**Toy camera quadcopter with propeller guards**

**Who and why**
- First-time pilots aged 14 and up, flying in living rooms and gardens. They want to film from the air and to touch a wall without ending the flight.

**Flight**
- 0.115 h (6.9 min) a charge, on 3.7 V and 20 W mean.
- Full-throttle lift of at least 1.25 times the weight with the battery at 3.7 V.
- 40 m range from our 2.4 GHz handset.
- Lights that show from below at dusk.

**Limits**
- 350 x 350 mm over everything, 80 mm high.
- 150 g ready to fly.
- Apart from what it stands on, everything clears the ground by 12 mm.

**Loads and surroundings**
- Landing: five times its weight on the first point to touch.
- Leaning 20° against a flat wall under power, the blades stay clear of guard and wall.
- Dry weather, 0 to 40 °C. Grass and hair must not jam the drive.

**Use and repair**
- Battery changed without tools.
- Camera taken off and refitted without tools. It records to a microSD card, 15 x 11 x 1 mm.
- A parent can replace a propeller, a guard or whatever it stands on with small cross-head screwdrivers.

**Must mate with**
- Our USB charging lead: keyed two-pole socket, 2 mm pitch, 15 A.

**Making it**
- 50,000 a year.
- We are a toy maker with our own plastics moulding shop. Our moulds take one side core at most.
- Assembly is by hand, with screwdrivers and small presses. We have no plastic welding.

The designer's answer:

## Lifting 130 g on 20 W

I aim at 120 g, but size drives and structure for 130 g, since small parts add up. That is 1.28 N, or 0.32 N a rotor in hover.

Propeller size decides the power. A 135 mm disc has 0.0143 m² and needs √(0.32/(2 × 1.2 × 0.0143)) = 3.1 m/s of downwash, so 0.98 W ideal. A small moulded propeller reaches perhaps 43 % of that ideal: 2.25 W at the shaft, or 4.7 mN m at 4,580 rpm. This is an estimate to be tested.

| Choice | Options | Outcome |
|---|---|---|
| Drive | 60 mm propellers on the motor shafts | 2.25 × 135/60 = 5 W each, 20 W before any motor loss: out |
| | 135 mm propellers on the motor shafts | 4.7/0.58 = 8 A a motor, against a 2.5 A rating: out |
| | 135 mm propellers, geared 6 to 1 | 1.7 A a motor: chosen |
| Body | flat frame with drives clipped on | leads and gears lie open to grass: out |
| | two shells with hollow arms | encloses leads and motors: chosen |
| Battery access | hatch in the belly | the camera hangs there: out |
| | door in the tail | straight way in: chosen |
| Guards | moulded on the shells | a broken rail costs a shell: out |
| | four separate guards | one screw each: chosen |

## Fitting four rotors inside 350 mm

The rotor axes stand 155 mm apart, which leaves 155 − 134.8 = 20.2 mm between neighbouring tips. With guards the craft measures about 310 x 313 mm. The raised ends of the rails are its highest points, at 68 mm.

Each guard is an outer quarter ring on two spokes. The spokes run below the blades and turn up about 6 mm outside the tips. The rail lies above the blade tips, so it leads when the craft leans into a wall.

At 20° the side push is 1.275 × tan 20° = 0.46 N. If one guard takes it all, its spoke bends and the rail moves about 0.46 × 16² × 62/(1,000 × 3.2) = 2.3 mm. Where the rail loops down to its spoke it passes about 3.5 mm below the blades, the guard's closest place. The push also lifts the spoke's end, by up to 0.46 × 16 × 62²/(2 × 1,000 × 3.2) = 4.4 mm. The lean takes some back; the rest must be worked out at the loop, and the spokes made stiffer if it touches.

## What each rotor asks of its drive

All four drives are alike but for the sense they turn in: a 7 x 20 mm coreless motor, shaft down, 10.5 mm inboard of the rotor. A 10-tooth pinion turns a 60-tooth wheel of module 0.3.

| | Needed | Available |
|---|---|---|
| Hover torque | 4.7 mN m | (1.7 − 0.12) × 0.58 × 6 × 0.85 = 4.7 mN m at 1.7 A |
| Full torque | 5.9 mN m for 1.25 times the weight | 7 mN m at the 2.5 A limit |
| Tooth force | 7/9 = 0.78 N | about 5 MPa in the pinion's teeth |
| Lower bush | 1.0 N over 2 x 3 mm at 0.57 m/s | 0.1 MPa m/s, light for oil-soaked bronze (about 1.8) |

Leads and cell take their share of the voltage. I expect 1.5 times the weight from 3.9 V up, 1.4 at 3.7 V and 1.3 at 3.5 V.

An acetal carrier holds motor and bushes in one piece, so one mould sets the gears' centre distance. The rotor shaft runs in two bushes, 17 mm apart between their middles. Lift pulls the wheel's hub against the lower one; at rest the propeller's hub sits on the upper one. End play is 0.3 mm. A cup closes the gears from below. Slots in the pods let out the motor's heat, 1.7² × 0.42 = 1.2 W in hover.

## Shells that clamp the drives

The shells meet on a flat seam 40 mm above the ground. Pillars in the upper shell press each carrier onto the lower shell's deck. Two 12 mm screws through each cup join cup and both shells; ten short screws close the rest.

Full lift is 0.48 N a rotor. About 85 mm from the flank that is 41 N mm, a few MPa at most in the arm's 1 mm walls. Flight loads therefore don't set the wall.

## Battery in, battery out

The cell is 42 x 25 x 8.5 mm and 700 mAh: 2.59 Wh. The flight takes 20 W × 0.115 h = 2.3 Wh, or 89 % of it.

It slides in from the tail against a foam pad, which pushes its end out again when the door opens. Its plug mates outside, on a short lead from the flight board, and is tucked onto a shelf over the cell. The door turns on two pegs and is held by a sprung tongue of the lower shell. The tongue is 1.6 mm thick, and a bar 1.35 mm below it limits its strain to about 2 %.

## A camera that comes off by hand

The camera slides 3 mm forward on two hooks in the belly, and a catch locks it. A foam pad stops rattle. The camera's underside is 14.1 mm above the ground. The legs carry the belly at about 31 mm and spread outward. On landing, 6.4 N at one toe gives 6.4 × 12.7/3.8 = 21 MPa at the leg's weakest section, which damp nylon, yielding at about 40 MPa, bears. The shell's 1 mm floor round the leg's screw is still to be worked out.

## Materials for 50,000 a year

Moulds pay at this volume, and the parts used four times need 200,000 a year.

| Pieces | Material | Process and what it asks |
|---|---|---|
| Shells, canopy, top panel, door, bay roof, gear cups, camera case, bezel | ABS | moulded; mostly 1 mm walls, drafted; one side core in the lower shell |
| Carriers, gear wheels | acetal | moulded; wheel gated at three points so that the rim fills evenly |
| Pinions | PA6 | moulded; runs on acetal |
| Guards, legs | PA6 | moulded; stepped partings, one side core for the leg's screw hole |
| Propellers, two hands | PP | moulded; one side core for the cross screw |
| Light lenses | PC | moulded clear |
| Rotor shafts | stainless steel 304 | headed, knurled, cross-drilled, ground |
| Flight board, light boards | FR4 | etched and soldered |

Bought: motors, bushes, battery, camera module, memory card, switch, connectors, foam pads and 40 self-tapping screws.

## Leads through hollow arms

Each arm carries two motor leads and two light leads. The motor leads are pushed down slots in two bulkheads and the light leads down the inner one's, below the seam, so closing the shells doesn't pinch them there. The bulkheads rise 2.2 mm into the upper shell and line the two up.

Peak current is 4 × 2.5 + 0.3 = 10.3 A, within the 15 A plug. The aerial is a 31 mm wire, a quarter wave at 2.4 GHz. The camera's lead leaves through a notch in the left flank and plugs into the camera's side.

The slide switch sits underneath, and whoever reaches for it reaches under turning blades. So the controller must stop all four motors at once when the handset's throttle is pulled fully closed, which isn't in the model yet.

## Building it and opening it again

1. Press pinions onto the motors, bushes and then motors into the carriers, and wheels onto the shafts.
2. Fit lenses, light boards, switch and foam in the lower shell, then carriers, bay roof and flight board. Plug in and lay the leads.
3. Screw canopy and top panel to the upper shell, trapping the door's pegs. Close the shells.
4. Push the shafts up through the bushes, grease the teeth and screw on the cups.
5. Fit legs, camera, guards and propellers, then the battery.

A propeller or leg comes off with one screw. A guard's foot lies under the blades, so its propeller comes off first: two screws.

## Against the brief

| Target | Verdict |
|---|---|
| 350 x 350 x 80 mm | met: about 310 x 313 x 68 mm |
| 150 g | not shown: 120 g aimed at, 130 g allowed for; the pieces must be added up from the model, then weighed |
| 12 mm ground clearance | met: 14.1 mm under the camera |
| 0.115 h at 3.7 V, 20 W | to be tested; takes 89 % of the cell, so hard flying shortens it |
| Lift 1.25 times the weight at 3.7 V | to be tested; 1.4 expected |
| 40 m range | to be tested |
| Lights seen from below | to be tested; one lens under each arm |
| Landing at five times the weight | met for a leg by calculation: 21 of 40 MPa; open for the shell's floor; past about 20° of tilt a gear cup or guard touches first: cup to be tested, guard missed, with 6.4 × 62 × 1.25/3.2 = 155 MPa in a spoke, so it needs stronger spokes or wider legs |
| 20° against a wall | to be tested; about 2.3 mm of bend, with 6 mm of room at the spokes and 3.5 mm over the rail's loop, whose lift is open |
| Propeller guards | missed between the corners, where gaps of about 130 mm lie open |
| 0 to 40 °C, grass and hair | to be tested; gears enclosed, pods vented |
| Battery and camera without tools | met |
| Propeller, guard, leg by screwdriver | met: one screw for a propeller or leg, two for a guard |
| microSD, charging lead | met: slot for 15 x 11 x 1 mm; the battery's plug is keyed, two-pole, 2 mm pitch, 15 A |
| One side core, no welding | met |
| 50,000 a year | not shown: moulding hours and assembly time, with 2 million screws a year, must be worked out |

Weak spot that can hurt someone, and must change; the model still has the separate corner guards:
- The guards cover the outer corners only, so a table leg, a hand or a face can enter the gaps of about 130 mm between them and meet a blade. Before release the rails must run on until neighbouring guards meet and clip together, since loose ends would bend aside, and pass the wall test; whether the front rail shows in the film must be checked too. Still to be worked out are the clips, a section stiff enough to cross the gap, and its weight: at the present section the four runs add about 4 g, which must be saved elsewhere.

Weak spots that stay open:
- A fast hit can bend a rail further than the wall case does. At 0.46/2.3 = 0.2 N/mm, 130 g at 0.24 m/s uses up the 6 mm to the blades, so a mild knock may end the flight: the spokes must be stiffened.
- A throttle pulled fully closed in flight drops the craft, and a beginner may well do it. Moving the instant stop to a button of its own would avoid this; whether the handset has one free must be asked.

Weak spots I accept:
- Reaching a motor takes out 22 screws. A new door takes two more.
- The camera's lead is exposed on the flank.

design.py (build123d, millimetres) builds the pieces and their assembly, and ends with product, the parts list, where each made piece names the folder of its shop programs. Its other words: bodies: what moves as one, the first standing still; joins: how the copies of a body hold; joints: a tree, each at 0 in the pose drawn; after: joints that move first; holds_by: the pair that keeps a setting, or hand, or load; stops: copies that meet at the end of a range; couples: gears, screws, belts and cables; cables: drawn only; order: each copy with the way it comes from, and how far; show: about six seconds of the product at work; comes_out: pulls right out; limbs: a latch, tab or flap that bends as part of its piece; yearly: how many are made in a year; spec: the ratings, loads, sizes and flows of such a product; drives: what moves each axis; tools: tool points with their payload; balances: it walks, flies, swims or balances. Part 1 of 3:

FILE: design.py
"""Toy camera quadcopter: four geared rotors with guards. Nose toward -y, the craft's left is +x."""

import math
from bisect import bisect
from functools import cache

from build123d import *


# ---- airframe
REACH = 77.5                    # rotor axes from the middle, in x and y
SEAM = 40                       # height of the flat joint between the shells
WALL = 1.0
THIN = 0.95                     # ribs and small walls
DRAFT, FINE_DRAFT = 1.0, 0.7
GAP = 0.1                       # between neighbouring mouldings
GRIP = 0.025                    # a side, on what is pushed home by hand
NOSE, NOSE_RADIUS, NOSE_LEAN, CHIN_LEAN = -53.8, 26, 10, 44
TAIL, TAIL_HALF = 32, 16.5
BELLY = 31.6
FLOOR = BELLY + WALL
# Hull rows: y, half width at the seam, shoulder (half width, z), deck edge (half width, z)
HULL = [(-56, 13.0, 12.7, 41.8, 11.4, 43.0), (-45, 15.6, 15.3, 43.0, 14.6, 44.4), (-35, 18.6, 18.0, 44.2, 16.1, 46.4),
        (-25, 21.4, 20.4, 45.6, 16.9, 50.0), (-15, 22.6, 21.3, 47.6, 17.4, 53.0), (0, 22.8, 21.4, 50.0, 17.5, 55.0),
        (15, 23.4, 21.7, 51.2, 17.2, 55.0), (25, 25.4, 22.0, 51.0, 16.9, 53.8), (36, 26.6, 21.9, 49.0, 16.6, 51.6)]
# Cabin rows: y, half width at the deck, roof edge (half width, z), crown z
CABIN = [(-56, 13.5, 11.4, 44.6, 45.6), (-45, 14.4, 12.0, 49.0, 50.7), (-35, 15.8, 12.8, 52.9, 54.9),
         (-25, 16.6, 13.4, 56.0, 58.2), (-15, 17.1, 13.9, 58.4, 60.9), (0, 17.2, 14.6, 60.5, 63.3),
         (15, 16.9, 14.5, 61.7, 64.2), (25, 16.5, 13.8, 60.6, 62.2), (36, 16.1, 13.0, 57.4, 58.4)]
# Belly rows: y, half width of the flat bottom
KEEL = [(-56, 8.5), (-45, 10.4), (-35, 16.6), (-25, 17.6), (-15, 17), (0, 16.8), (15, 17.4), (25, 18.8), (36, 19.4)]
# Arm stations at x > 0, root first: front edge, back edge, place of the ridge across, ridge z, inset of the keel
FRONT_ARM = [((10, -47), (15, -6), 0.42, 46.4, 7.5), ((30, -58.6), (37.5, -41.2), 0.52, 45.3, 5.4), ((67, -78), (73.5, -67.3), 0.5, 43.6, 3.9)]
REAR_ARM = [((17, -4.5), (17, 30.5), 0.6, 47.6, 7.5), ((42.5, 15.5), (36.5, 35.3), 0.5, 45.8, 5.4), ((76.8, 66.8), (66.8, 74.2), 0.5, 43.3, 3.9)]
ARM_CREASE, ARM_KEEL = 42.2, 32.8
# Vent slots on the arms: middle of the first, step to the next, direction, length
ARM_VENTS, VENT_COUNT, VENT_WIDTH = [((24.9, -32.1), (1.4, -2), 45, 5.6), ((28.8, 14.3), (2, 1), -57, 4.6)], 4, 1.05
ARM_DIMPLES = [(21.7, -39.3, 45.6), (28, 18.7, 46.1)]
# Shell screws at x > 0: place, top of the pilot hole, direction of the rib to the wall
SHELL_SCREWS = [((39.2, 17.6), 42.3, -52), ((57.6, 45), 42.2, -34), ((43, -61.6), 42.2, -118),
                ((27.5, 28.6), 42.4, 104), ((8, -42), 43.6, None)]
BOSS_FOOT, WELL_TOP, WELL = 38.6, 39.4, 3.1
BOSS_PLAY, LEAD_IN = 0.25, 0.3          # of a boss in its well, and the chamfer on both
# Bulkheads in the arms at x > 0, outer first: the slot for the leads, direction of the arm
FRONT_RIBS, REAR_RIBS = [((56.6, -63), -36), ((25, -38), -42)], [((62.4, 58.4), 52), ((32.8, 24.2), 17)]
RIB_TOP, RIB_REACH, SLOT_FLOOR = 42.2, 15.5, 37
LEAD_NOTCH = (19, -3, 3)                # for the camera's lead: from x, at y, width

# ---- canopy, top panel and battery door
SPLIT = [(0, 2.2), (8.4, 3.4), (10.8, 6.2), (22, 10)]       # the line between canopy and panel
BROW_Z, BROW_LEAN, BROW_RADIUS = 46.6, 55, 4.5                # where the nose rounds into the roof
NOSE_PANEL = (10, 8.4, 44.6)                                # half width below and above, top
SCOOP, SCOOP_FLOOR, SCOOP_FALL, SCOOP_DIMPLE = [(8, -2), (6.7, 18.8), (0, 20.6)], 62.6, 0.085, 13.7
NOTCH_HALF, NOTCH_Y, HORN_END = 10.2, 27, 31.2
DECK_SCREWS, PANEL_SCREWS, DECK_SEAT = [(0, -31), (0, -2.5)], [(11, 12.5), (-11, 12.5)], 2
DECK_WINDOW = (14.2, -25.5, -8)                             # half width, from y, to y
HINGE_Y, HINGE_Z, PEG, PEG_END = 28.2, 56.9, 1.8, 12.6
DOOR_OUTLINE = [(14.8, FLOOR + 0.3), (15, 50), (8, HINGE_Z + PEG / 2 - 0.3)]       # its lower part
DOOR_RIM, DOOR_BACK, DOOR_SWING = TAIL + 0.15, 38, 92
DECK_GATE, STEADY_PAD, STUB = (0, 6), (8.6, 1.5), 3
LATCH_ROOT, LATCH_HALF, LATCH_THICK, LATCH_BARB, LATCH_BEND, LATCH_SLIT = 25, 6, 1.6, 0.8, 5.5, 1.1
LATCH_UNDER, STOP_Y, STOP_GAP, STOP_BAR = FLOOR - LATCH_THICK, (37.2, 39.2), 1.35, 1.2           # the bar under the latch
STOP_BOTTOM = LATCH_UNDER - STOP_GAP - STOP_BAR

# ---- battery bay, flight board, switch and lights
CELL_WIDTH, CELL_THICK, CELL_FRONT, CELL_BACK, CELL_Z = 25, 8.5, -8, 34, 35      # 852540 pouch with its protection strip
CELL_TABS = (-11, -7, 2.6, 3)             # the taped corner that its lead leaves: from x, to x, length, height
BAY_HALF, BAY_ROOF, BAY_MOUTH, BAY_END = CELL_WIDTH / 2 + 0.5, CELL_Z + CELL_THICK + 0.8, 50.9, TAIL - 1.6
BAY_RAILS, BAY_BUTTRESS, BAY_RAMP, BAY_FLARE = 8.2, 4.5, 27, 0.7
FOAM, FOAM_FITTED = (20, 5, 8), 3.7
BAY_FRONT = CELL_FRONT - FOAM_FITTED
SHELF_HALF, SHELF_FRONT, SHELF_Z = 7, 28, 46.9          # the roof's raised end, on which the battery's plug lies
BOARD_HALF, BOARD_FRONT, BOARD_BACK, BOARD_Z, BOARD_THICK, BOARD_CORNER = 18, -17, 21, 46.7, 1.0, 2
BOARD_SCREWS, BOARD_HOLE, POST_TOP = [(x * 15.3, y) for y in (-7, 11) for x in (1, -1)], 1.9, BOARD_Z - WALL
MOTOR_SOCKET_X, LIGHT_SOCKET_X, SOCKET_INSET, SWITCH_SOCKET_AT, BATTERY_SOCKET_AT = 7.9, 14, 0.7, (-15.4, 3.6), (1, 31.1)
# Connectors: width, height, depth, length of the plug outside, poles, pitch
MOTOR_PLUG = (4.2, 1.65, 4.5, 0, 2, 1.2)                                        # Molex Pico-EZmate, pressed in from above
LIGHT_PLUG, SWITCH_PLUG = (4, 2.9, 4.25, 2, 2, 1), (5, 2.9, 4.25, 2, 3, 1)      # JST SH
CAMERA_PLUG, BATTERY_PLUG = (6, 3.7, 6, 2, 3, 1.5), (6.4, 3.4, 7, 5, 2, 2)      # JST ZH, A30
WIRE, MOTOR_WIRE, POWER_WIRE = 0.6, 0.7, 1.3          # AWG 30, 28 and 22, over the insulation
SWITCH_AT, SWITCH_BODY, SWITCH_Z, SWITCH_TRAVEL = (-25.4, 13), (3.7, 8.6, 3.5), 37, 2       # SS-12D00
LIGHT_PLACES = [((32.6, -48.9), -36), ((45, 33.1), 54.5)]       # place and direction at x > 0
LENS_LENGTH, LENS_WIDTH, LENS_TOP, LIGHT_PEGS = 16, 4.2, 35.2, 9.5
LIGHT_LENGTH, LIGHT_THICK, LIGHT_HOLE = 22.6, 0.8, 1.3

# ---- self-tapping screws: diameter, length
LARGE, SMALL, LONG, CROSS = (1.7, 6), (1.4, 4), (1.4, 12), (1.2, 5)
PILOT, CLEAR, BOSS = 0.78, 0.2, 2.1          # pilot and boss in diameters; clearance in mm

# ---- pods, about the rotor axis with x outward along the arm
FRONT_BEARING, REAR_BEARING = -36, 50      # direction of the pods at x > 0
POD_RADIUS, POD_TOP, POD_BOTTOM = 14, 46.5, 29.8
POD_SHOULDER, POD_FLAT, POD_FOOT = (13.3, 43.8), 10.8, 13
POD_DECK = 33                   # the carrier stands on it, the gears run under it
CAP_OFFSET, CAP_RADIUS, CAP_TOP = 11, 5.1, 52.8
CAP_BLEND, BLEND_HALF = [(-26, 43.2), (-21, 44.2), (-17, 45.3), (-13.5, 46.5), (-9.5, 47.2)], 5.6       # x and crown z where the arm sweeps up into the cap
BULGE_RADIUS = 6.6
MODULE, PINION_TEETH, GEAR_TEETH = 0.3, 10, 60
CENTRES = MODULE * (PINION_TEETH + GEAR_TEETH) / 2
CUP_RADIUS, LOBE_RADIUS, CUP_BOTTOM, CUP_TOP = 10.6, 5.5, 23.5, POD_DECK - WALL
POD_VENTS = [group + step for group in (-90, 0, 90) for step in (-14, 0, 14)]
CUP_SCREWS, CUP_EAR, CUP_COLUMN = [(-9.8, 7), (-9.8, -7)], 4.8, 3.5          # the screws reach up into the upper shell

# ---- drive
CARRIER_PILLARS, PILLAR, PILLAR_CRUSH = [(-3.6, 6), (-3.6, -6)], 2.2, 0.04
MOTOR, MOTOR_LENGTH, MOTOR_FACE, MOTOR_SHAFT, MOTOR_SHAFT_LENGTH = 7, 20, 29.3, 1, 4.5      # 0720 coreless motor
SOCKET_TOP, SEAT, SOCKET_WALL, MOTOR_PRESS = 38.5, 3.6, 0.8, 0.09
TOWER, TOWER_FOOT, TOWER_TOP, TOWER_HOLE = 6, 29.4, 48.5, 10
BUSH_BORE, BUSH, BUSH_LENGTH, FLANGE, FLANGE_THICK, BUSH_PRESS, BUSH_LEAD = 2, 4, 3, 4.8, 0.6, 0.08, 0.3
SHAFT, SHAFT_FOOT, SHAFT_LENGTH, SHAFT_HEAD, HEAD_THICK, KNURL, KNURL_END = BUSH_BORE - 0.05, 24.9, 35, 3, 0.5, 2.09, 2.7
GEAR_SEAT, GEAR_FOOT, GEAR_FACE, GEAR_HUB, GEAR_BORE, END_PLAY = SHAFT_FOOT + HEAD_THICK, 25.7, 2, 4.4, 2, 0.3
GEAR_HUB_LENGTH = TOWER_FOOT - FLANGE_THICK - END_PLAY / 2 - GEAR_SEAT
SHIFT, BACKLASH, PINION_BACKLASH, PINION_LENGTH, PINION_BORE = 0.35, 0.09, 0.01, 3.4, 0.95
DEDENDUM = 1.4                  # modules; deep, so that the tips clear at the mouldings' tolerance
PINION_INSET = 0.5              # from the end of the motor's shaft, so that the pinion's gate mark clears the cup
GEAR_PIP, GEAR_PIP_RADIUS, GEAR_PIPS = 1.4, 3.6, 3          # the feet of the wheel's gates

# ---- propeller
HUB_RADIUS, HUB_NECK, HUB_FOOT, HUB_STEP, DOME_BASE, DOME_TIP = 3, 2.7, TOWER_TOP + FLANGE_THICK + END_PLAY / 2, 55, 60.4, 64.5
# Blade rows: radius, leading edge (y, z), trailing edge (y, z), thickness, camber
BLADE = [(1.5, 2.1, 59.9, -2.0, 59.4, 1.2, 0.1), (5, 2.4, 59.9, -3.0, 58.2, 1.2, 0.2), (9, 2.5, 59.8, -6.4, 55.9, 1.1, 0.5),
         (14, 2.5, 59.6, -10.6, 53.6, 1.05, 0.9), (19, 2.5, 59.4, -12.4, 52.4, 1.0, 1.1), (26, 2.5, 59.0, -11.9, 52.5, 0.95, 1.1),
         (40, 2.5, 58.1, -9.9, 53.3, 0.9, 0.9), (55, 2.5, 57.1, -8.1, 53.9, 0.85, 0.7), (67.2, 2.5, 56.2, -6.9, 54.2, 0.8, 0.5)]
BLADE_EDGE, TIP_ROUND = 0.6, 1.8
CROSS_Z, CROSS_SEAT, CROSS_HOLE = 57.6, 2.6, CROSS[0] + 0.05
BLADE_ANGLES = (28, -30.5, 46, -49.5)

# ---- guard, about the rotor axis with x and y outward
RAIL_RADIUS, RAIL_Z, RAIL_WIDTH, RAIL_HEIGHT, KNOB = 75.8, 62.6, 2.5, 2.8, 3.7          # radius and z at the posts
SPOKE_ANGLES = (14, 71)
SPOKE_ROOT, SPOKE_KNEE, SPOKE_BEND, SPOKE_WIDTH, SPOKE_HEIGHT = (17.2, 45.1), (74.7, 47.5), 8, 2.9, 2.5
SPOKE_HEAD, GUSSET, ROOT_WIDTH, ROOT_LENGTH = (RAIL_RADIUS - 0.6, RAIL_Z + 0.9), 1.8, 3.6, 10.5
# The rail from its raised free end, over both posts and round the loop to the fork: angle, radius, z, height of the bar
RAIL = [(-7.5, 76.4, 66.6, RAIL_HEIGHT), (2, 76.1, 64.7, RAIL_HEIGHT), (SPOKE_ANGLES[0], RAIL_RADIUS, RAIL_Z, RAIL_HEIGHT),
        *((angle, RAIL_RADIUS, 62.1, RAIL_HEIGHT) for angle in (25, 37, 49, 60)), (SPOKE_ANGLES[1], RAIL_RADIUS, RAIL_Z, RAIL_HEIGHT),
        (77, 76.7, 63.2, 2.9), (83.4, 77.7, 62.8, 3.2), (89.3, 77.7, 59.3, 4), (94.5, 75.7, 54.1, 4), (96.8, 71.8, 50.8, 3.4),
        (96.9, 66.3, 48.8, 3.1), (92.6, 58.1, 47.4, 2.9), (83.8, 48.2, 46.5, 2.5), (SPOKE_ANGLES[1], 40.6, 46, 2.1)]
FORK_ANGLE, FORK_BLENDS, FORK_WEB = 57, (6, 2), (45.4, 46.9)          # the web where the loop leaves its spoke
GUARD_TOP, GUARD_HUB, GUARD_PITCH, GUARD_PEG, PEG_LENGTH = 49.8, (6.6, 12.4), 9.3, 2, 4
GUARD_PEG_ANGLES, GUARD_SCREW_ANGLE, GUARD_SEAT = (-6, 91), sum(SPOKE_ANGLES) / 2, POD_TOP + 1.3

# ---- leg, about its hip with x outward
FRONT_HIP, REAR_HIP, HIP_Z = (15, -32.6), (15.3, 27), 30.7
LEG_WIDTHS = [(0, 4.7), (14.5, 4.7), (HIP_Z, 6.2)]
LEG_PEG, LEG_PEG_TOP, LEG_PLATE, LEG_WALL = (-4.7, -2.7), HIP_Z + 1.7, 1.5, 0.9       # the screw stands at the hip
LEG_BACK = [(0, 15.8), (4.8, 15.1), (7.5, 13.8), (14.5, 9), (24, 1.3), (HIP_Z, -5.5)]      # z, x of the open edge
THIGH, SHIN, CUFF = [(14.5, 14), (HIP_Z, 3.6)], [(4.8, 18.8), (14.5, 13.4)], [(1, 22.3), (4.8, 19.8)]      # z, x of the front
FOOT_HEEL, FOOT_TOE, FOOT_WIDTH, FOOT_THICK = LEG_BACK[0][1], 27.2, 8.2, 1.4

# ---- camera: rows y, half width, half height
CAMERA_Z = 22.3
CAMERA = [(-19, 6.3, 6.1), (-16.5, 7.8, 7), (-12.5, 9, 7.8), (-6, 9.6, 8.2), (6, 9.6, 8.2), (15, 9.2, 7.4), (21, 8.2, 6)]
BEZEL_RADIUS, BEZEL_DEPTH, BARREL, GLASS, GLUE_LINE = 5.6, 2.6, 5, 3.3, 0.04
CAMERA_SCREWS, CAMERA_SCREW_Z, CAMERA_SEAT = (-6, 11), 18.6, -1.5
CAMERA_SHELVES = (-3.2, 8.2)
CAMERA_RING = -14.5                                                           # the seam round its nose
CAMERA_HOOKS, HOOK_HALF, HOOK_SLIDE = (-6, 9), 4, 3
CATCH_ROOT, CAMERA_CATCH, CATCH_THICK, CATCH_BARB, CATCH_GAP = -17.5, -31, 1.5, 1.2, 1.1
DAMPER, DAMPER_Y, DAMPER_FITTED = (8, 8, 1.5), -1.2, 1.05
MODULE_HALF, MODULE_Z, MODULE_THICK, LEAD_AT = 6.8, 21.2, 0.8, (7.8, 3)
CARD, CARD_Y, CARD_Z = (11, 15, 1), 7.5, MODULE_Z + MODULE_THICK + 0.3       # microSD


# ---------------------------------------------------------------- shaping helpers
def tan(degrees):
    return math.tan(math.radians(degrees))


def polar(radius, degrees, z=0.0):
    return Vector(radius * math.cos(math.radians(degrees)), radius * math.sin(math.radians(degrees)), z)


def read(rows, x):
    """The row at x, on curves that pass through the given rows and never overshoot them."""
    rates = [[(v - u) / (b[0] - a[0]) for u, v in zip(a, b)] for a, b in zip(rows, rows[1:])]
    slopes = [rates[0], *([2 * p * q / (p + q) if p * q > 0 else 0 for p, q in zip(a, b)] for a, b in zip(rates, rates[1:])), rates[-1]]
    k = min(max(bisect([r[0] for r in rows], x) - 1, 0), len(rows) - 2)
    h = rows[k + 1][0] - rows[k][0]
    t = (x - rows[k][0]) / h
    return [(1 + 2 * t) * (1 - t) ** 2 * a + t * (1 - t) ** 2 * h * p + t * t * (3 - 2 * t) * b + t * t * (t - 1) * h * q
            for a, b, p, q in zip(rows[k], rows[k + 1], slopes[k], slopes[k + 1])]


def spread(start, end, count):
    return [start + (end - start) * k / (count - 1) for k in range(count)]


def inset(points, depths):
    """An anticlockwise polygon with each side moved inward by its own depth."""
    sides = []
    for a, b, depth in zip(points, points[1:] + points[:1], depths):
        n = Vector(a[1] - b[1], b[0] - a[0]).normalized()
        sides.append((n.X, n.Y, n.X * a[0] + n.Y * a[1] + depth))
    return [((c * e - f * b) / (a * e - d * b), (a * f - d * c) / (a * e - d * b)) for (a, b, c), (d, e, f) in zip(sides[-1:] + sides, sides)]


def outline(corners, radii=None, depth=0.0):
    """A closed wire through the corners, each rounded by its radius less the depth."""
    corners, spans = [Vector(c) for c in corners], []
    for a, b, c, r in zip(corners[-1:] + corners, corners, corners[1:] + corners[:1], radii or [0] * len(corners)):
        u, v = (a - b).normalized(), (c - b).normalized()
        half, r = math.radians(u.get_angle(v)) / 2, r and max(r - depth, 0.3)
        spans.append((b + u * (r / math.tan(half)), b + (u + v).normalized() * (r / math.sin(half) - r), b + v * (r / math.tan(half))) if r else (b,))
    edges = []
    for span, after in zip(spans, spans[1:] + spans[:1]):
        edges += [Edge.make_three_point_arc(*span)] if len(span) > 1 else []
        edges.append(Edge.make_line(span[-1], after[0]))
    return Wire(edges)


def both_sides(half):
    """A symmetric outline from its half at x > 0."""
    return half + [(-x, y) for x, y in reversed(half) if x]


def block(x, y, z):
    """A box between two values of x, y and z."""
    return Solid.make_box(abs(x[1] - x[0]), abs(y[1] - y[0]), abs(z[1] - z[0]), Plane((min(x), min(y), min(z))))


def post(at, d, z0, z1, draft=DRAFT):
    """A round post or pin, d across at z0 and tapering toward z1."""
    plane, length = Plane((*tuple(at)[:2], z0), z_dir=(0, 0, z1 - z0)), abs(z1 - z0)
    return Solid.make_cone(d / 2, d / 2 - length * tan(draft), length, plane) if draft else Solid.make_cylinder(d / 2, length, plane)


def pad(points, z0, z1, draft=DRAFT, radius=0.0):
    """An anticlockwise outline at z0, tapering toward z1."""
    lean = abs(z1 - z0) * tan(draft)
    return Solid.make_loft([outline([(*p, z) for p in inset(points, [d] * len(points))], [radius] * len(points), d) for z, d in ((z0, 0), (z1, lean))], True)


def rib(x, y, z0, z1, draft=DRAFT, radius=0.0):
    (x0, x1), (y0, y1) = sorted(x), sorted(y)
    return pad([(x0, y0), (x1, y0), (x1, y1), (x0, y1)], z0, z1, draft, radius)


def turned(profile, radii=None, depth=0.0):
    """A solid of revolution about z from (r, z) corners."""
    return Solid.revolve(Face(outline([(r, 0, z) for r, z in profile], radii, depth)), 360, Axis.Z)


def across(profile, x, radii=None):
    """A (y, z) profile drawn out between two values of x."""
    return Solid.extrude(Face(outline([(x[0], y, z) for y, z in profile], radii)), (x[1] - x[0], 0, 0))


def rod(d, start, end, draft=0.0):
    """A round bar between two points."""
    way = Vector(end) - Vector(start)
    return Plane(start, z_dir=way).location * post((0, 0), d, 0, way.length, draft)


def joined(first, *others):
    return Part(first.fuse(*others).solids())


def paired(shape):
    return [shape, shape.mirror(Plane.YZ)]


def half_space(side):
    return block((-200, 200), (-200, 200), (SEAM, SEAM + side * 60))


# The pods in the order front left, front right, rear right, rear left
CORNERS = [(1, -1), (-1, -1), (-1, 1), (1, 1)]
BEARINGS = [FRONT_BEARING, 180 - FRONT_BEARING, 180 - REAR_BEARING, REAR_BEARING]
AXES = [Pos(x * REACH, y * REACH) for x, y in CORNERS]
PODS = [axis * Rot(0, 0, bearing) for axis, bearing in zip(AXES, BEARINGS)]
HIPS = [Pos(x * hip[0], hip[1]) * Rot(0, 0, math.degrees(math.atan2(y, x))) for (x, y), hip in zip(CORNERS, (FRONT_HIP, FRONT_HIP, REAR_HIP, REAR_HIP))]
LIGHTS = [Pos(x * at[0], at[1]) * Rot(0, 0, way if x > 0 else 180 - way) for x, y in CORNERS for at, way in [LIGHT_PLACES[y > 0]]]
MOTOR_AT = (-CENTRES, 0)
LEAD_SOCKET = Pos(*LEAD_AT, MODULE_Z + MODULE_THICK) * Rot(0, 0, -90)


def round_corners(radius, degrees):
    """The same place on all four guards, from its radius and angle on the rear left one."""
    p = polar(radius, degrees)
    return [(x * (REACH + p.X), y * (REACH + p.Y)) for x, y in CORNERS]


def at_each(places, shapes):
    return [place * shape for place in places for shape in shapes]


# ---------------------------------------------------------------- the skin
# Each body is given at a depth under its outer face: 0 is the outside, WALL the room within.
def plan(depth, z0, z1, nose, lean):
    """The fuselage seen from above, with its round nose and chamfered tail, leaning in from z0 to z1."""
    wires = []
    for z in (z0, z1):
        rise = abs(z - SEAM) * (1 if (z - SEAM) * (z1 - z0) > 0 else -1)
        front, back = (depth * math.hypot(1, tan(a)) + rise * tan(a) for a in (lean, DRAFT))
        apex = nose - NOSE_RADIUS * (math.hypot(1, tan(33)) - 1)
        half = [(0, apex), (45, apex + 45 * tan(33)), (45, TAIL - (45 - TAIL_HALF) * tan(40)), (TAIL_HALF, TAIL)]
        points = inset(both_sides(half), [front, 0, back, back, back, 0, front])
        wires.append(outline([(*p, z) for p in points], [NOSE_RADIUS - front / 2, 0, 0, 0, 0, 0, 0]))
    return Solid.make_loft(wires, True)


def deck_z(y):
    return read(HULL, y)[5]


@cache
def hull(depth):
    wires, d = [], depth * 1.06
    for y in spread(HULL[0][0], HULL[-1][0], 14):
        _, foot, shoulder, high, deck, top = read(HULL, y)
        points = inset(both_sides([(foot, SEAM), (shoulder, high), (deck, top)]), [d] * 5 + [-1 - d])
        wires.append(outline([(x, y, z) for x, z in points], [0, 1.6, 0, 0, 1.6, 0], d))
    return Solid.make_loft(wires) & plan(depth, SEAM - 3, 60, NOSE + WALL + 2 * GAP, NOSE_LEAN)


@cache
def belly(depth):
    wires, d = [], depth * 1.03
    for y in spread(HULL[0][0], HULL[-1][0], 14):
        points = inset(both_sides([(read(KEEL, y)[1], BELLY), (read(HULL, y)[1] + 0.9 * max(0, -y - 45) / 11, SEAM)]), [d, -1 - d, d, depth])
        wires.append(outline([(x, y, z) for x, z in points], [1.4, 0, 0, 1.4], d))
    return Solid.make_loft(wires) & plan(depth, SEAM + 3, BELLY - 1, NOSE, CHIN_LEAN)


def nose(depth):
    """The cabin's round front, up to its brow."""
    brow = NOSE_RADIUS - (BROW_Z - SEAM) * tan(NOSE_LEAN)
    profile = [(0, SEAM - 5), (NOSE_RADIUS + 5 * tan(NOSE_LEAN), SEAM - 5), (brow, BROW_Z), (brow - 10 * tan(BROW_LEAN), BROW_Z + 10), (0, BROW_Z + 10)]
    return Pos(0, NOSE + NOSE_RADIUS) * Rot(0, 0, 90) * turned(inset(profile, [0, depth, depth, 0, 0]), [0, 0, BROW_RADIUS, 0, 0], depth)


@cache
def cabin(depth):
    wires, d = [], depth * 1.06
    for y in spread(CABIN[0][0], CABIN[-1][0], 14):
        (_, foot, roof, high, crown), low = read(CABIN, y), deck_z(y)
        points = inset(both_sides([(foot + (low - SEAM) * tan(2), SEAM), (foot, low + 0.4), (roof, high), (0, crown)]), [d] * 6 + [-1 - d])
        wires.append(outline([(x, y, z) for x, z in points], [0, 0, 1.5, 0.36 * (roof ** 2) / (crown - high) * 2, 1.5, 0, 0], d))
    return (Solid.make_loft(wires) & plan(depth, SEAM - 3, 66, NOSE - 10, NOSE_LEAN)) - (block((-20, 20), (NOSE - 5, NOSE + 10), (SEAM - 4, BROW_Z + 8)) - nose(depth))


def arm(stations, side, depth):
    """The upper (side 1) or lower (side -1) half of an arm: flat facets between its stations."""
    wires = []
    for k, (front, back, ridge, top, flare) in enumerate(stations):
        start, way = Vector(front), Vector(back) - Vector(front)
        near = [s for s in stations[max(k - 1, 0):k + 2] if s is not stations[k]]
        skews = [[1 / math.sin(math.radians(way.get_angle(Vector(s[e]) - Vector(stations[k][e])))) for s in near] for e in (0, 1)]
        a, b = (sum(s) / len(s) for s in skews)
        width, da, db = way.length, depth * max(skews[0]), depth * max(skews[1])
        if side > 0:
            points = inset([(width, SEAM), (width - 0.4 * b, ARM_CREASE), (ridge * width, top), (0.4 * a, ARM_CREASE), (0, SEAM)], [db, depth, depth, da, -1 - depth])
            radii = [0, 1.3, 6, 1.3, 0]
        else:
            points = inset([(0, SEAM), (flare * a, ARM_KEEL), (width - flare * b, ARM_KEEL), (width, SEAM)], [da, depth, db, -1 - depth])
            radii = [0, 1, 1, 0]
        wires.append(outline([start + way.normalized() * u + Vector(0, 0, z) for u, z in points], radii, depth))
    return Solid.make_loft(wires, True)


def cap_blend(depth):
    half, foot = BLEND_HALF - 1.3 * depth, SEAM + 1.2 - 0.3 * depth
    arcs = [Edge.make_three_point_arc((x, half, foot), (x, 0, crown - 1.05 * depth), (x, -half, foot)) for x, crown in CAP_BLEND]
    return Solid.make_loft([Wire([arc, Edge.make_line(arc @ 1, arc @ 0)]) for arc in arcs])


@cache
def pod_top(depth):
    dome = turned(inset([(0, SEAM), (POD_RADIUS, SEAM), POD_SHOULDER, (POD_FLAT, POD_TOP), (0, POD_TOP)], [-1.2 - depth, depth, depth, depth, 0]), [0, 0, 4, 2, 0], depth)
    profile = [(0, SEAM), (CAP_RADIUS + 1.1, SEAM), (CAP_RADIUS + 0.95, ARM_CREASE + 0.6), (CAP_RADIUS + 0.25, ARM_CREASE + 2.2), (CAP_RADIUS, CAP_TOP), (0, CAP_TOP)]
    cap = turned(inset(profile, [-0.8 - depth, *[depth * 0.95] * 4, 0]), [0, 0, 0, 3 + 2 * depth, 1, 0], depth)
    return joined(Rot(0, 0, 180) * dome, Pos(-CAP_OFFSET, 0) * cap, cap_blend(depth))


@cache
def pod_bottom(depth):
    floor = depth * (POD_DECK - POD_BOTTOM) / WALL
    bowl = turned(inset([(0, POD_BOTTOM), (POD_FOOT, POD_BOTTOM), (POD_RADIUS, SEAM), (0, SEAM)], [floor, depth, -1.2 - depth, 0]), [0, 0.6, 0, 0], depth)
    bulge = post(MOTOR_AT, 2 * (BULGE_RADIUS - depth) + 0.2, SEAM + 0.8 + depth, POD_BOTTOM + floor, FINE_DRAFT)
    return joined(Rot(0, 0, 180) * bowl, bulge)


@cache
def upper_skin(depth):
    arms = [a for stations in (FRONT_ARM, REAR_ARM) for a in paired(arm(stations, 1, depth))]
    return joined(hull(depth), *arms, *(pod * pod_top(depth) for pod in PODS))


@cache
def lower_skin(depth):
    arms = [a for stations in (FRONT_ARM, REAR_ARM) for a in paired(arm(stations, -1, depth))]
    return joined(belly(depth), *arms, *(pod * pod_bottom(depth) for pod in PODS))


# ---------------------------------------------------------------- airframe
def screw_places():
    return [((side * x, y), top, way if way is None or side > 0 else 180 - way) for (x, y), top, way in SHELL_SCREWS for side in (1, -1)]


def pilot(at, screw, z0, z1):
    """The drafted hole that a self-tapping screw cuts its thread in."""
    return post(at, PILOT * screw[0] + 0.08, z0, z1, FINE_DRAFT)


def boss(at, foot, top):
    """A boss of the upper shell, chamfered at its foot."""
    r = BOSS * SMALL[0] / 2
    return Pos(*at) * turned([(0, foot), (r - LEAD_IN, foot), (r, foot + LEAD_IN), (r + (top - foot) * tan(FINE_DRAFT), top), (0, top)])


def boss_seat(at, foot, top):
    """The countersunk room for such a boss in the lower shell."""
    r = (BOSS * SMALL[0] + BOSS_PLAY) / 2
    return Pos(*at) * turned([(0, foot), (r, foot), (r, top - LEAD_IN), (r + LEAD_IN + GAP, top + GAP), (0, top + GAP)])


def dimple(at):
    """The mark of a pin gate."""
    return Solid.make_sphere(1.5, Plane(Vector(at) + Vector(0, 0, 1.3)))


def seat_z(at):
    """Where a boss of the canopy or the top panel stands on the deck."""
    return round(deck_z(at[1]), 1) + 0.4


@cache
def upper_inside():
    """All that lies under the middle of the upper shell's wall."""
    return joined(upper_skin(WALL / 2), block((-200, 200), (-200, 200), (0, SEAM + 0.3)))


@cache
def upper_openings():
    """Vents, windows and holes that are open from above."""
    vent = lambda length: rib((-length / 2, length / 2), (-VENT_WIDTH / 2, VENT_WIDTH / 2), 49, SEAM + 1.5, 0, 0.5)
    vents = [v for (x, y), (dx, dy), way, length in ARM_VENTS for k in range(VENT_COUNT) for v in paired(Pos(x + k * dx, y + k * dy) * Rot(0, 0, way) * vent(length))]
    slot = rib((POD_RADIUS - 2.1, POD_RADIUS + 1), (-0.6, 0.6), POD_TOP + 1, SEAM + 2.3, DRAFT, 0.4)
    pods = at_each(PODS, [*(Rot(0, 0, a) * slot for a in POD_VENTS), post((0, 0), TOWER_HOLE, POD_TOP + 1, POD_TOP - 1.5, 0)])
    pegs = [post(at, GUARD_PEG + 0.12, POD_TOP + 1, POD_TOP - PEG_LENGTH - 0.2, FINE_DRAFT) for a in GUARD_PEG_ANGLES for at in round_corners(GUARD_PITCH, a)]
    pilots = [pilot(at, LARGE, POD_TOP + 1, POD_TOP - LARGE[1] + 0.5) for at in round_corners(GUARD_PITCH, GUARD_SCREW_ANGLE)]
    half, front, back = DECK_WINDOW
    seats = [post(at, d, 60, seat_z(at) - deep, 0) for at in DECK_SCREWS + PANEL_SCREWS for d, deep in ((BOSS * LARGE[0] + 0.2, 0), (LARGE[0] + CLEAR, DECK_SEAT + 0.2))]
    return [*vents, *pods, *pegs, *pilots, *seats, rib((-half, half), (front, back), 60, 46, 0, 2)]


def mouth(z0, z1):
    """The bay's mouth in the tail; its sides flare, to lead the cell in."""
    return pad(both_sides([(BAY_HALF - 0.2, BAY_END - 1), (BAY_HALF + BAY_FLARE, TAIL), (BAY_HALF + BAY_FLARE, DOOR_BACK + 4)]), z0, z1)


def upper_mouth():
    return mouth(SEAM - 1, BAY_MOUTH)


@cache
def make_upper_shell():
    bosses = [*(boss(at, BOSS_FOOT, 48) for at, _, _ in screw_places()), *at_each(PODS, [post(at, BOSS * LONG[0], SEAM, POD_TOP, -FINE_DRAFT) for at in CUP_SCREWS])]
    ties = [Pos(*at) * Rot(0, 0, way) * rib((1, 4), (-THIN / 2, THIN / 2), SEAM + 0.5, 46, -FINE_DRAFT) for at, _, way in screw_places() if way]
    pillars = at_each(PODS, [post(at, PILLAR, POD_DECK + WALL - PILLAR_CRUSH, POD_TOP, -FINE_DRAFT) for at in CARRIER_PILLARS])
    sockets = [post(at, d, POD_TOP, POD_TOP - deep) for d, deep, angles in ((GUARD_PEG + 2.1, PEG_LENGTH, GUARD_PEG_ANGLES), (BOSS * LARGE[0], LARGE[1] - 0.7, [GUARD_SCREW_ANGLE]))
               for a in angles for at in round_corners(GUARD_PITCH, a)]
    fingers = at_each(LIGHTS, [post((x * LIGHT_PEGS, 0), PILLAR, LENS_TOP + LIGHT_THICK, 48, -FINE_DRAFT) for x in (1, -1)])
    stops = at_each(PODS, [rib((-CENTRES - THIN / 2, -CENTRES + THIN / 2), (y * 2.3, y * 5), MOTOR_FACE + MOTOR_LENGTH + 2 * GAP, CAP_TOP, -FINE_DRAFT) for y in (1, -1)])
    (x, y), (_, long, high) = SWITCH_AT, SWITCH_BODY
    stops += [rib((x - 1.2, x + 1.2), (y + end * (long / 2 - THIN), y + end * long / 2), SWITCH_Z + high + GAP, 48, -FINE_DRAFT) for end in (1, -1)]
    r, end = PILOT * LONG[0] / 2, CUP_TOP - WALL + LONG[1] + 0.6          # the cup screws' pilots end in a point, which keeps the dome's wall
    pointed = turned([(0, SEAM - 1), (r + 0.04, SEAM - 1), (r, end - 0.8), (0.25, end), (0, end)])
    with BuildPart() as shell:
        add(upper_skin(0))
        add(upper_skin(WALL), mode=Mode.SUBTRACT)
        add(half_space(1), mode=Mode.INTERSECT)
        # Bosses for the shell screws, pillars that clamp the carriers, guard sockets, and stops over light boards, motors and switch
        add(joined(*bosses, *ties, *pillars, *sockets, *fingers, *stops) & upper_inside())
        # Level seats for the canopy and the panel, the cradles of the door's pegs and the rests under its hood
        add([post(at, 5.8, seat_z(at) - DECK_SEAT, seat_z(at) + 0.7, 0) for at in DECK_SCREWS + PANEL_SCREWS])
        cradle = rib((PEG_END - 1.2, PEG_END - 0.1), (HINGE_Y - 1.9, HINGE_Y + 1.9), deck_z(HINGE_Y + 2) - 0.4, HINGE_Z, FINE_DRAFT)
        add(paired(cradle - rod(PEG + 0.2, (0, HINGE_Y, HINGE_Z), (20, HINGE_Y, HINGE_Z))))
        add(paired(rib((NOTCH_HALF - 2.2, NOTCH_HALF - 1), (HINGE_Y - 1.2, HINGE_Y + 0.6), deck_z(HINGE_Y + 2) - 0.4, HINGE_Z - PEG / 2 - 1.5 * GAP, FINE_DRAFT)))
        add(post(DECK_GATE, STUB, deck_z(DECK_GATE[1]) - WALL / 2, HINGE_Z))          # the foot of the sprue
        add([*upper_openings(), upper_mouth()], mode=Mode.SUBTRACT)
        add([pilot(at, SMALL, BOSS_FOOT - 1, top) for at, top, _ in screw_places()], mode=Mode.SUBTRACT)
        add(at_each(PODS, [Pos(*at) * pointed for at in CUP_SCREWS]), mode=Mode.SUBTRACT)
        add([*at_each(PODS, [dimple((-CAP_OFFSET, 0, CAP_TOP + 0.1))]), *(d for at in ARM_DIMPLES for d in paired(dimple(at)))], mode=Mode.SUBTRACT)
    return shell.part


@cache
def lower_inside():
    """All that lies over the middle of the lower shell's wall."""
    return joined(lower_skin(WALL / 2), block((-200, 200), (-200, 200), (SEAM - 0.03, 80)))


@cache
def lower_openings():
    """Pockets, wells, vents and windows that are open from below."""
    low = POD_BOTTOM - 2
    wells = [w for at, _, _ in screw_places() for w in (post(at, WELL, BOSS_FOOT - WALL, low, -FINE_DRAFT), post(at, SMALL[0] + CLEAR, low, BOSS_FOOT + 0.1, 0))]
    pocket = [post(at, 2 * (r + GAP), low, CUP_TOP, 0) for at, r in (((0, 0), CUP_RADIUS), (MOTOR_AT, LOBE_RADIUS), *((at, CUP_EAR / 2) for at in CUP_SCREWS))]
    screws = [post(at, LONG[0] + CLEAR + 0.12, CUP_TOP - 1, SEAM + 0.1, FINE_DRAFT) for at in CUP_SCREWS]
    passes = [post(at, d, low, POD_DECK + 0.2, 0) for at, d in (((0, 0), TOWER + 0.2), (MOTOR_AT, MOTOR + 2 * SOCKET_WALL + 0.4))]
    slot = rib((POD_FOOT - 1.3, POD_RADIUS + 1), (-0.6, 0.6), low, POD_DECK + 1.3, FINE_DRAFT, 0.4)
    pods = at_each(PODS, [joined(*pocket, *screws, *passes), *(Rot(0, 0, a) * slot for a in POD_VENTS)])
    lights = at_each(LIGHTS, [rib((-LENS_LENGTH / 2 - GAP, LENS_LENGTH / 2 + GAP), (-LENS_WIDTH / 2 - GAP, LENS_WIDTH / 2 + GAP), low, ARM_KEEL + 1.6, 0, 1.3)])
    hips = at_each(HIPS, [rib((LEG_PEG[0] - 0.05, LEG_PEG[1] + 0.05), (-1.15, 1.15), low, LEG_PEG_TOP + GAP, 0), pilot((0, 0), LARGE, HIP_Z - 1, HIP_Z - LEG_PLATE + LARGE[1] + 0.6)])
    hooks = [block((-HOOK_HALF - GAP, HOOK_HALF + GAP), (y - 0.9, y + 0.9 + HOOK_SLIDE), (low, FLOOR + 0.1)) for y in CAMERA_HOOKS]
    catch = block((-HOOK_HALF - 0.2, HOOK_HALF + 0.2), (CAMERA_CATCH - 2.8, CAMERA_CATCH + 0.05), (low, FLOOR + 0.1))
    x, y, wide = LEAD_NOTCH
    lead = rib((x, x + 6), (y - wide / 2 - GAP, y + wide / 2 + GAP), low, SEAM + 0.2, FINE_DRAFT)          # open to the seam: the lead is laid in
    x, y = SWITCH_AT
    knob = rib((x - 1.6, x + 1.6), (y - 8, y + 3), low, SWITCH_Z, FINE_DRAFT, 0.5)
    return [*wells, *pods, *lights, *hips, *hooks, catch, lead, knob]


def lower_hollows():
    """Open from above: the lower part of the bay's mouth, and the slits that free the door's latch."""
    return [mouth(SEAM + 1, FLOOR), *paired(block((LATCH_HALF, LATCH_HALF + LATCH_SLIT), (LATCH_ROOT, DOOR_BACK + 4), (LATCH_UNDER - GAP, FLOOR + 1)))]


def latch_gap(end):
    """The room between the latch and its stop."""
    side = LATCH_HALF + LATCH_SLIT
    return block((-side, side), (STOP_Y[0] - 0.6, end), (LATCH_UNDER - STOP_GAP, LATCH_UNDER))


def rib_place(at, way):
    return Pos(*at) * Rot(0, 0, way)


def bulkheads():
    """They stand up into the upper shell and line its walls up with the lower's; the leads are pushed down a slot, well under the seam."""
    funnel = across(both_sides([(MOTOR_WIRE, SLOT_FLOOR), (MOTOR_WIRE + 0.05, SEAM), (MOTOR_WIRE + 1.5, RIB_TOP + GAP)]), (-1, 1))
    wall = rib((-THIN / 2, THIN / 2), (-RIB_REACH, RIB_REACH), RIB_TOP, BELLY, -FINE_DRAFT) - funnel
    rooms = lambda stations: (arm(stations, -1, WALL / 2) & half_space(-1), arm(stations, 1, WALL + GAP) & half_space(1))
    return [solid for stations, ribs in ((FRONT_ARM, FRONT_RIBS), (REAR_ARM, REAR_RIBS)) for room in rooms(stations) for place in ribs
            for half in paired(room & rib_place(*place) * wall) for solid in half.solids()]

@cache
def make_lower_shell():
    wells = [post(at, WELL + 2 * THIN, WELL_TOP, BELLY, -FINE_DRAFT) for at, _, _ in screw_places()]
    columns = at_each(PODS, [post(at, CUP_COLUMN, CUP_TOP - 0.4, SEAM + 0.4, -FINE_DRAFT) for at in CUP_SCREWS])
    cups = at_each(PODS, [post(at, CUP_COLUMN - 0.2, SEAM + 0.4, CUP_TOP + WALL / 2, -FINE_DRAFT) for at in CUP_SCREWS])
    hips = at_each(HIPS, [rib((LEG_PEG[0] - WALL, 0), (-2.1, 2.1), LEG_PEG_TOP + GAP + THIN, BELLY, -DRAFT, 1.2), post((0, 0), BOSS * LARGE[0], HIP_Z + LARGE[1] + GAP, BELLY, -DRAFT)])
    bay = [*paired(rib((BAY_HALF, BAY_HALF + THIN), (BAY_FRONT - THIN, BAY_END), BAY_ROOF, BELLY, -FINE_DRAFT)),
           rib((-BAY_HALF - 0.3, BAY_HALF + 0.3), (BAY_FRONT - THIN, BAY_FRONT), BAY_ROOF, BELLY, -FINE_DRAFT),
           *paired(rib((BAY_BUTTRESS, BAY_BUTTRESS + THIN), (BAY_FRONT - 4.2, BAY_FRONT - 0.5), CELL_Z + CELL_THICK - 2, BELLY, -FINE_DRAFT)),
           *(post(at, BOSS * LARGE[0], POST_TOP, BELLY, -FINE_DRAFT) for at in BOARD_SCREWS)]
    sill = TAIL - 0.4
    rail = rib((BAY_RAILS, BAY_RAILS + THIN), (BAY_FRONT - 0.5, sill), CELL_Z, FLOOR - GAP, -FINE_DRAFT)
    rail -= across([(sill + 1, FLOOR - tan(BAY_RAMP)), (sill + 1, SEAM), (sill - (SEAM - FLOOR) / tan(BAY_RAMP), SEAM)], (0, BAY_HALF))
    (x, y), (wide, long, _) = SWITCH_AT, SWITCH_BODY
    nest = rib((x - wide / 2 - THIN, x + wide / 2 + THIN), (y - long / 2 - THIN, y + long / 2 + THIN), SWITCH_Z + 2.4, BELLY, -FINE_DRAFT)
    tip, barb, hip, cheek = DOOR_BACK + 1.5 * GAP, DOOR_OUTLINE[0][1] + LATCH_BARB, LEG_WIDTHS[-1][1], LATCH_HALF + LATCH_SLIT + STOP_BAR
    stop = rib((-cheek, cheek), (LATCH_ROOT - 6, STOP_Y[1]), FLOOR, STOP_BOTTOM, FINE_DRAFT)
    stop -= [rib((STOP_BAR - cheek - 0.04, cheek - STOP_BAR + 0.04), (LATCH_ROOT - 7, STOP_Y[0]), STOP_BOTTOM - GAP, LATCH_UNDER, FINE_DRAFT), latch_gap(DOOR_BACK + 4),
             across([(LATCH_ROOT - 7, STOP_BOTTOM - 1), (TAIL - 2, STOP_BOTTOM - 1), (TAIL - 2, STOP_BOTTOM), (LATCH_ROOT - 7, LATCH_UNDER)], (-BAY_HALF, BAY_HALF))]
    with BuildPart() as shell:
        add(lower_skin(0))
        add(columns)          # over the cups' ears; they run out into the pods' flaring walls
        add(lower_skin(WALL), mode=Mode.SUBTRACT)
        add(cups)          # the bosses of the cups' screws
        add(half_space(-1), mode=Mode.INTERSECT)
        # Screw wells, leg sockets, the battery bay with the board's posts, the switch's nest and the arms' bulkheads
        add(joined(*wells, *hips, *bay, nest) & lower_inside())
        add(bulkheads())
        # Level pads for the legs
        add([p - lower_skin(WALL / 2) for p in at_each(HIPS, [rib((LEG_BACK[-1][1], THIGH[-1][1]), (-hip / 2, hip / 2), ARM_KEEL + 0.3, HIP_Z, DRAFT, 1.2)])])
        add(paired(post(STEADY_PAD, STUB, BELLY + WALL / 2, STOP_BOTTOM)))          # they spare the camera's hooks in a knock from the side
        # The door's latch: a thick tongue of the floor with a barb and a thumb piece, over a bar that stops it
        add(stop)
        add([*lower_openings(), *lower_hollows()], mode=Mode.SUBTRACT)
        add(across([(tip, LATCH_UNDER), (tip + 3, LATCH_UNDER), (tip + 3, FLOOR), (tip + 0.4, barb), (tip, barb)], (-LATCH_HALF, LATCH_HALF)))
        add(paired(rail))          # they ramp up from the sill
        add([*(boss_seat(at, BOSS_FOOT, WELL_TOP) for at, _, _ in screw_places()),
             *(pilot(at, LARGE, POST_TOP + 1, POST_TOP - 8) for at in BOARD_SCREWS),
             block((x - wide / 2 + GRIP, x + wide / 2 - GRIP), (y - long / 2, y + long / 2), (SWITCH_Z, SEAM))], mode=Mode.SUBTRACT)
    return shell.part


def roof_line(lift):
    """The bay's roof along y, so far over its underside: level over the cell, then ramping up to the shelf."""
    high = SHELF_Z - THIN
    foot, back = SHELF_FRONT - (high - BAY_ROOF) / tan(BAY_RAMP), lift * tan(BAY_RAMP / 2)
    return [(BAY_FRONT - THIN, BAY_ROOF + lift), (foot - back, BAY_ROOF + lift), (SHELF_FRONT - back, high + lift), (TAIL, high + lift)]


def roof_sockets():
    return [post(at, BOSS * LARGE[0] + CLEAR, BAY_ROOF - GAP, POST_TOP, DRAFT) for at in BOARD_SCREWS]


@cache
def make_bay_roof():
    # It shuts the cell off from the flight board, and is screwed down with it
    wide, front = BAY_HALF + THIN, BAY_FRONT - THIN
    with BuildPart() as roof:
        with BuildSketch(Plane.XY.offset(BAY_ROOF)):
            Polygon(*both_sides([(wide, front), (wide, SHELF_FRONT + 0.5), (SHELF_HALF, SHELF_FRONT + 0.5), (SHELF_HALF, TAIL)]), align=None)
        extrude(amount=SHELF_Z - BAY_ROOF)
        add(across([*roof_line(0), *reversed(roof_line(THIN))], (-BOARD_HALF, BOARD_HALF)), mode=Mode.INTERSECT)
        add([post(at, BOSS * LARGE[0] + CLEAR + 2 * THIN, BAY_ROOF, BOARD_Z) for at in BOARD_SCREWS])
        add([*roof_sockets(), *(post(at, BOARD_HOLE, POST_TOP, BOARD_Z, 0) for at in BOARD_SCREWS)], mode=Mode.SUBTRACT)
    return roof.part


def canopy_plan(depth=0.0):
    line = both_sides([(x, y - GAP / 2) for x, y in reversed(SPLIT)])
    points = [(-SPLIT[-1][0], NOSE - 5), (SPLIT[-1][0], NOSE - 5), *line]
    return pad(inset(points, [depth] * len(points)), deck_z(SPLIT[0][1]) + 0.01, 66, FINE_DRAFT).fuse(pad(inset(points, [depth] * len(points)), 30, deck_z(SPLIT[0][1]) + 0.01, 0))


def cabin_bosses(places):
    """Screw bosses under the cabin's roof, with their pilot holes."""
    return ([post(at, BOSS * LARGE[0], seat_z(at), 66, -FINE_DRAFT) & cabin(WALL / 2) for at in places],
            [post(at, PILOT * LARGE[0], seat_z(at) - 1, seat_z(at) + 4.8, 0) for at in places])


@cache
def make_canopy():
    bosses, pilots = cabin_bosses(DECK_SCREWS)
    below, above, top = NOSE_PANEL
    badge = Solid.extrude(Face(outline([(x, NOSE - 2, z) for x, z in both_sides([(below, SEAM - 1), (above, top)])], [0, 1.2, 1.2, 0])), (0, 5.5, 0))
    with BuildPart() as canopy:
        add(cabin(0))
        add(badge & nose(-0.2))          # the raised panel on the nose
        add(cabin(WALL), mode=Mode.SUBTRACT)
        add(canopy_plan() & half_space(1), mode=Mode.INTERSECT)
        add([hull(-GAP / 2), *paired(arm(FRONT_ARM, 1, -GAP / 2))], mode=Mode.SUBTRACT)
        add(bosses)
        add(pilots, mode=Mode.SUBTRACT)
    return canopy.part


def scoop_floor(y):
    return SCOOP_FLOOR - (y - SCOOP[0][1]) * SCOOP_FALL


def scoop(depth):
    """The air scoop that is sunk into the top panel."""
    points = both_sides(SCOOP)
    return Solid.make_loft([outline([(x, y, scoop_floor(y) - depth + rise) for x, y in inset(points, [-depth - rise * tan(10)] * len(points))], [0, 1, 12, 1, 0], -depth) for rise in (0, 6)], True)


@cache
def panel_body(depth):
    wide = SPLIT[-1][0]
    points = both_sides([*((x, y + GAP / 2) for x, y in SPLIT), (wide, HORN_END), (NOTCH_HALF, HORN_END), (NOTCH_HALF, NOTCH_Y)])
    points = inset(points, [depth - 0.05] * len(points))
    return (cabin(depth) & pad(points, 50 - depth, 66, FINE_DRAFT)) - scoop(depth)


def peg_slots():
    """Slots over the door's pegs, open downward."""
    r = PEG / 2 + GAP
    return across([(HINGE_Y - r - 0.1, 50), (HINGE_Y + r + 0.1, 50), (HINGE_Y + r, HINGE_Z + r), (HINGE_Y - r, HINGE_Z + r)], (-NOTCH_HALF - 1.3, NOTCH_HALF + 1.3), [0, 0, r - 0.05, r - 0.05])


@cache
def make_top_panel():
    bosses, pilots = cabin_bosses(PANEL_SCREWS)
    with BuildPart() as panel:
        add(panel_body(0))
        add([panel_body(WALL), hull(-GAP / 2)], mode=Mode.SUBTRACT)
        add(bosses)
        add([*pilots, peg_slots(), dimple((0, SCOOP_DIMPLE, scoop_floor(SCOOP_DIMPLE) + 0.1))], mode=Mode.SUBTRACT)
    return panel.part


@cache
def door_body(depth):
    points, wires = both_sides(DOOR_OUTLINE), []
    for y in (DOOR_RIM - 0.3 * depth, DOOR_BACK - depth):
        side, top, bottom = (depth + (y - DOOR_RIM) * tan(a) for a in (8, 7, FINE_DRAFT))
        wires.append(outline([(x, y, z) for x, z in inset(points, [side, side, top + depth * 0.75, side, side, bottom])], [2.6, 5, 2.6, 2.6, 5, 2.6], depth))
    body = Solid.make_loft(wires, True)
    return body.fillet(1.4 - depth, body.faces().sort_by(Axis.Y)[-1].edges())


def door_hood(ends, deep):
    """The door's top, which reaches forward between the panel's horns to the pegs."""
    wires = []
    for y in ends:
        fall = (y - HINGE_Y) * tan(1) + max(y - DOOR_RIM, 0) * tan(6)
        half = NOTCH_HALF - 0.2 - 1.5 * fall
        wires.append(outline([(x, y, HINGE_Z + z - fall) for x, z in both_sides([(half, -deep), (half, PEG / 2 + 0.04)])], [0, 0.8, 0.8, 0]))
    return Solid.make_loft(wires, True)


@cache
def make_battery_door():
    top, sill = HINGE_Z + PEG / 2, DOOR_OUTLINE[0][1]
    with BuildPart() as door:
        add([door_body(0), door_hood((HINGE_Y, DOOR_RIM), PEG / 2 + 0.04), door_hood((DOOR_RIM, DOOR_BACK - 0.6), 3.5)])
        add(Rot(-90, 0, 0) * rib((-LATCH_HALF, LATCH_HALF), (-sill - 2, -sill - 0.07), DOOR_BACK - 1.6, DOOR_BACK))          # a square edge for the latch
        add(door_body(WALL), mode=Mode.SUBTRACT)
        add(rod(PEG, (-PEG_END, HINGE_Y, HINGE_Z), (PEG_END, HINGE_Y, HINGE_Z)))          # the pegs
        # Two ribs, over and under its lead, keep the battery against its foam
        add([Rot(-90, 0, 0) * rib((-5, 5), (-z - 1.1, -z), DOOR_BACK - WALL / 2, CELL_BACK + 0.05) for z in (CELL_Z + 0.5, CELL_Z + CELL_THICK - 2.4)])
        # The thumb recess on top
        add(across([(DOOR_RIM + 1.6, top - 0.55), (DOOR_BACK, top - 0.62), (DOOR_BACK, top + 1), (DOOR_RIM + 1.6, top + 1)], (-4, 4)), mode=Mode.SUBTRACT)
    return door.part


def leg_back(z):
    return read(LEG_BACK, z)[1]


def leg_part(front, taper, depth=0.0, z0=None, z1=None):
    """A length of the leg's channel between its front line and its open edge."""
    wires, (low, high) = [], (z0 or front[0][0], z1 or front[-1][0])
    for z in spread(low, high, 6):
        x, back = read(front, z)[1], leg_back(z) - 3 * depth
        half = read(LEG_WIDTHS, z)[1] / 2 - depth
        x -= depth * 1.7
        narrow = half - (x - leg_back(z)) * tan(taper)
        wires.append(outline([(back, -half - 3 * depth * tan(taper), z), (x, -narrow, z), (x, narrow, z), (back, half + 3 * depth * tan(taper), z)], [0, 1.4, 1.4, 0], depth))
    return Solid.make_loft(wires)


def leg_channel(depth):
    return leg_part([(FOOT_THICK, 20.6), THIGH[-1]], 2.5, depth, FOOT_THICK * depth / LEG_WALL + 0.05, HIP_Z - LEG_PLATE * depth / LEG_WALL)


def leg_hole(top):
    return post((0, 0), LARGE[0] + CLEAR, HIP_Z - LEG_PLATE - 0.3, top, 0)


@cache
def make_leg():
    half = FOOT_WIDTH / 2
    with BuildPart() as leg:
        with BuildSketch():
            add(Face(outline([(FOOT_HEEL, -half), (FOOT_TOE, -half + 0.3), (FOOT_TOE, half - 0.3), (FOOT_HEEL, half)], [0.6, 3.8, 3.8, 0.6])))
        extrude(amount=FOOT_THICK)
        # The sole rises toward the toe for draft
        add(Solid.extrude(Face(outline([(FOOT_HEEL, -5, 0), (FOOT_TOE, -5, 0.12), (FOOT_TOE, -5, FOOT_THICK - 0.15), (FOOT_HEEL, -5, FOOT_THICK)])), (0, 10, 0)), mode=Mode.INTERSECT)
        add([leg_part(THIGH, 2), leg_part(SHIN, 4), leg_part(CUFF, 1.5)])
        add(leg_channel(LEG_WALL), mode=Mode.SUBTRACT)
        # The peg, and the screw's hole in the middle of the seat
        add(rib(LEG_PEG, (-1.1, 1.1), HIP_Z - 0.5, LEG_PEG_TOP, 0))
        add(leg_hole(HIP_Z + 1), mode=Mode.SUBTRACT)
    return leg.part


@cache
def make_light_lens():
    # Flush in the arm's keel, with a tab at each end on the floor
    half, wide, floor = LENS_LENGTH / 2, LENS_WIDTH / 2, ARM_KEEL + WALL
    with BuildPart() as lens:
        add(rib((-half, half), (-wide, wide), LENS_TOP, ARM_KEEL, DRAFT, 1.2))
        add(rib((-LIGHT_PEGS - 1.3, LIGHT_PEGS + 1.3), (-1.6, 1.6), LENS_TOP, floor, DRAFT, 1))
        add([post((x * LIGHT_PEGS, 0), LIGHT_HOLE - 0.1, LENS_TOP, LENS_TOP + LIGHT_THICK - 0.05, 0) for x in (1, -1)])
        add(rib((-half + WALL, half - WALL), (-wide + WALL, wide - WALL), LENS_TOP, floor, DRAFT, 0.3), mode=Mode.SUBTRACT)
    return lens.part


# ---------------------------------------------------------------- drives
def cup_body(depth):
    """The figure of eight round the wheel and the pinion."""
    lean = (CUP_TOP - CUP_BOTTOM) * tan(DRAFT)
    drum = lambda r: turned(inset([(0, CUP_BOTTOM), (r - lean, CUP_BOTTOM), (r, CUP_TOP), (0, CUP_TOP)], [depth, depth, -depth, 0]), [0, 0.8, 0, 0], depth)
    return joined(drum(CUP_RADIUS), Pos(*MOTOR_AT) * Rot(0, 0, 180) * drum(LOBE_RADIUS))


@cache
def make_gear_cup():
    with BuildPart() as cup:
        add(cup_body(0))
        add([post(at, CUP_EAR, CUP_TOP, POD_BOTTOM) for at in CUP_SCREWS])
        add(cup_body(WALL), mode=Mode.SUBTRACT)
        add([post(at, d, POD_BOTTOM - 0.01, top, 0) for at in CUP_SCREWS for d, top in ((2.8, CUP_TOP - WALL), (LONG[0] + CLEAR, CUP_TOP + 1))], mode=Mode.SUBTRACT)
    return cup.part
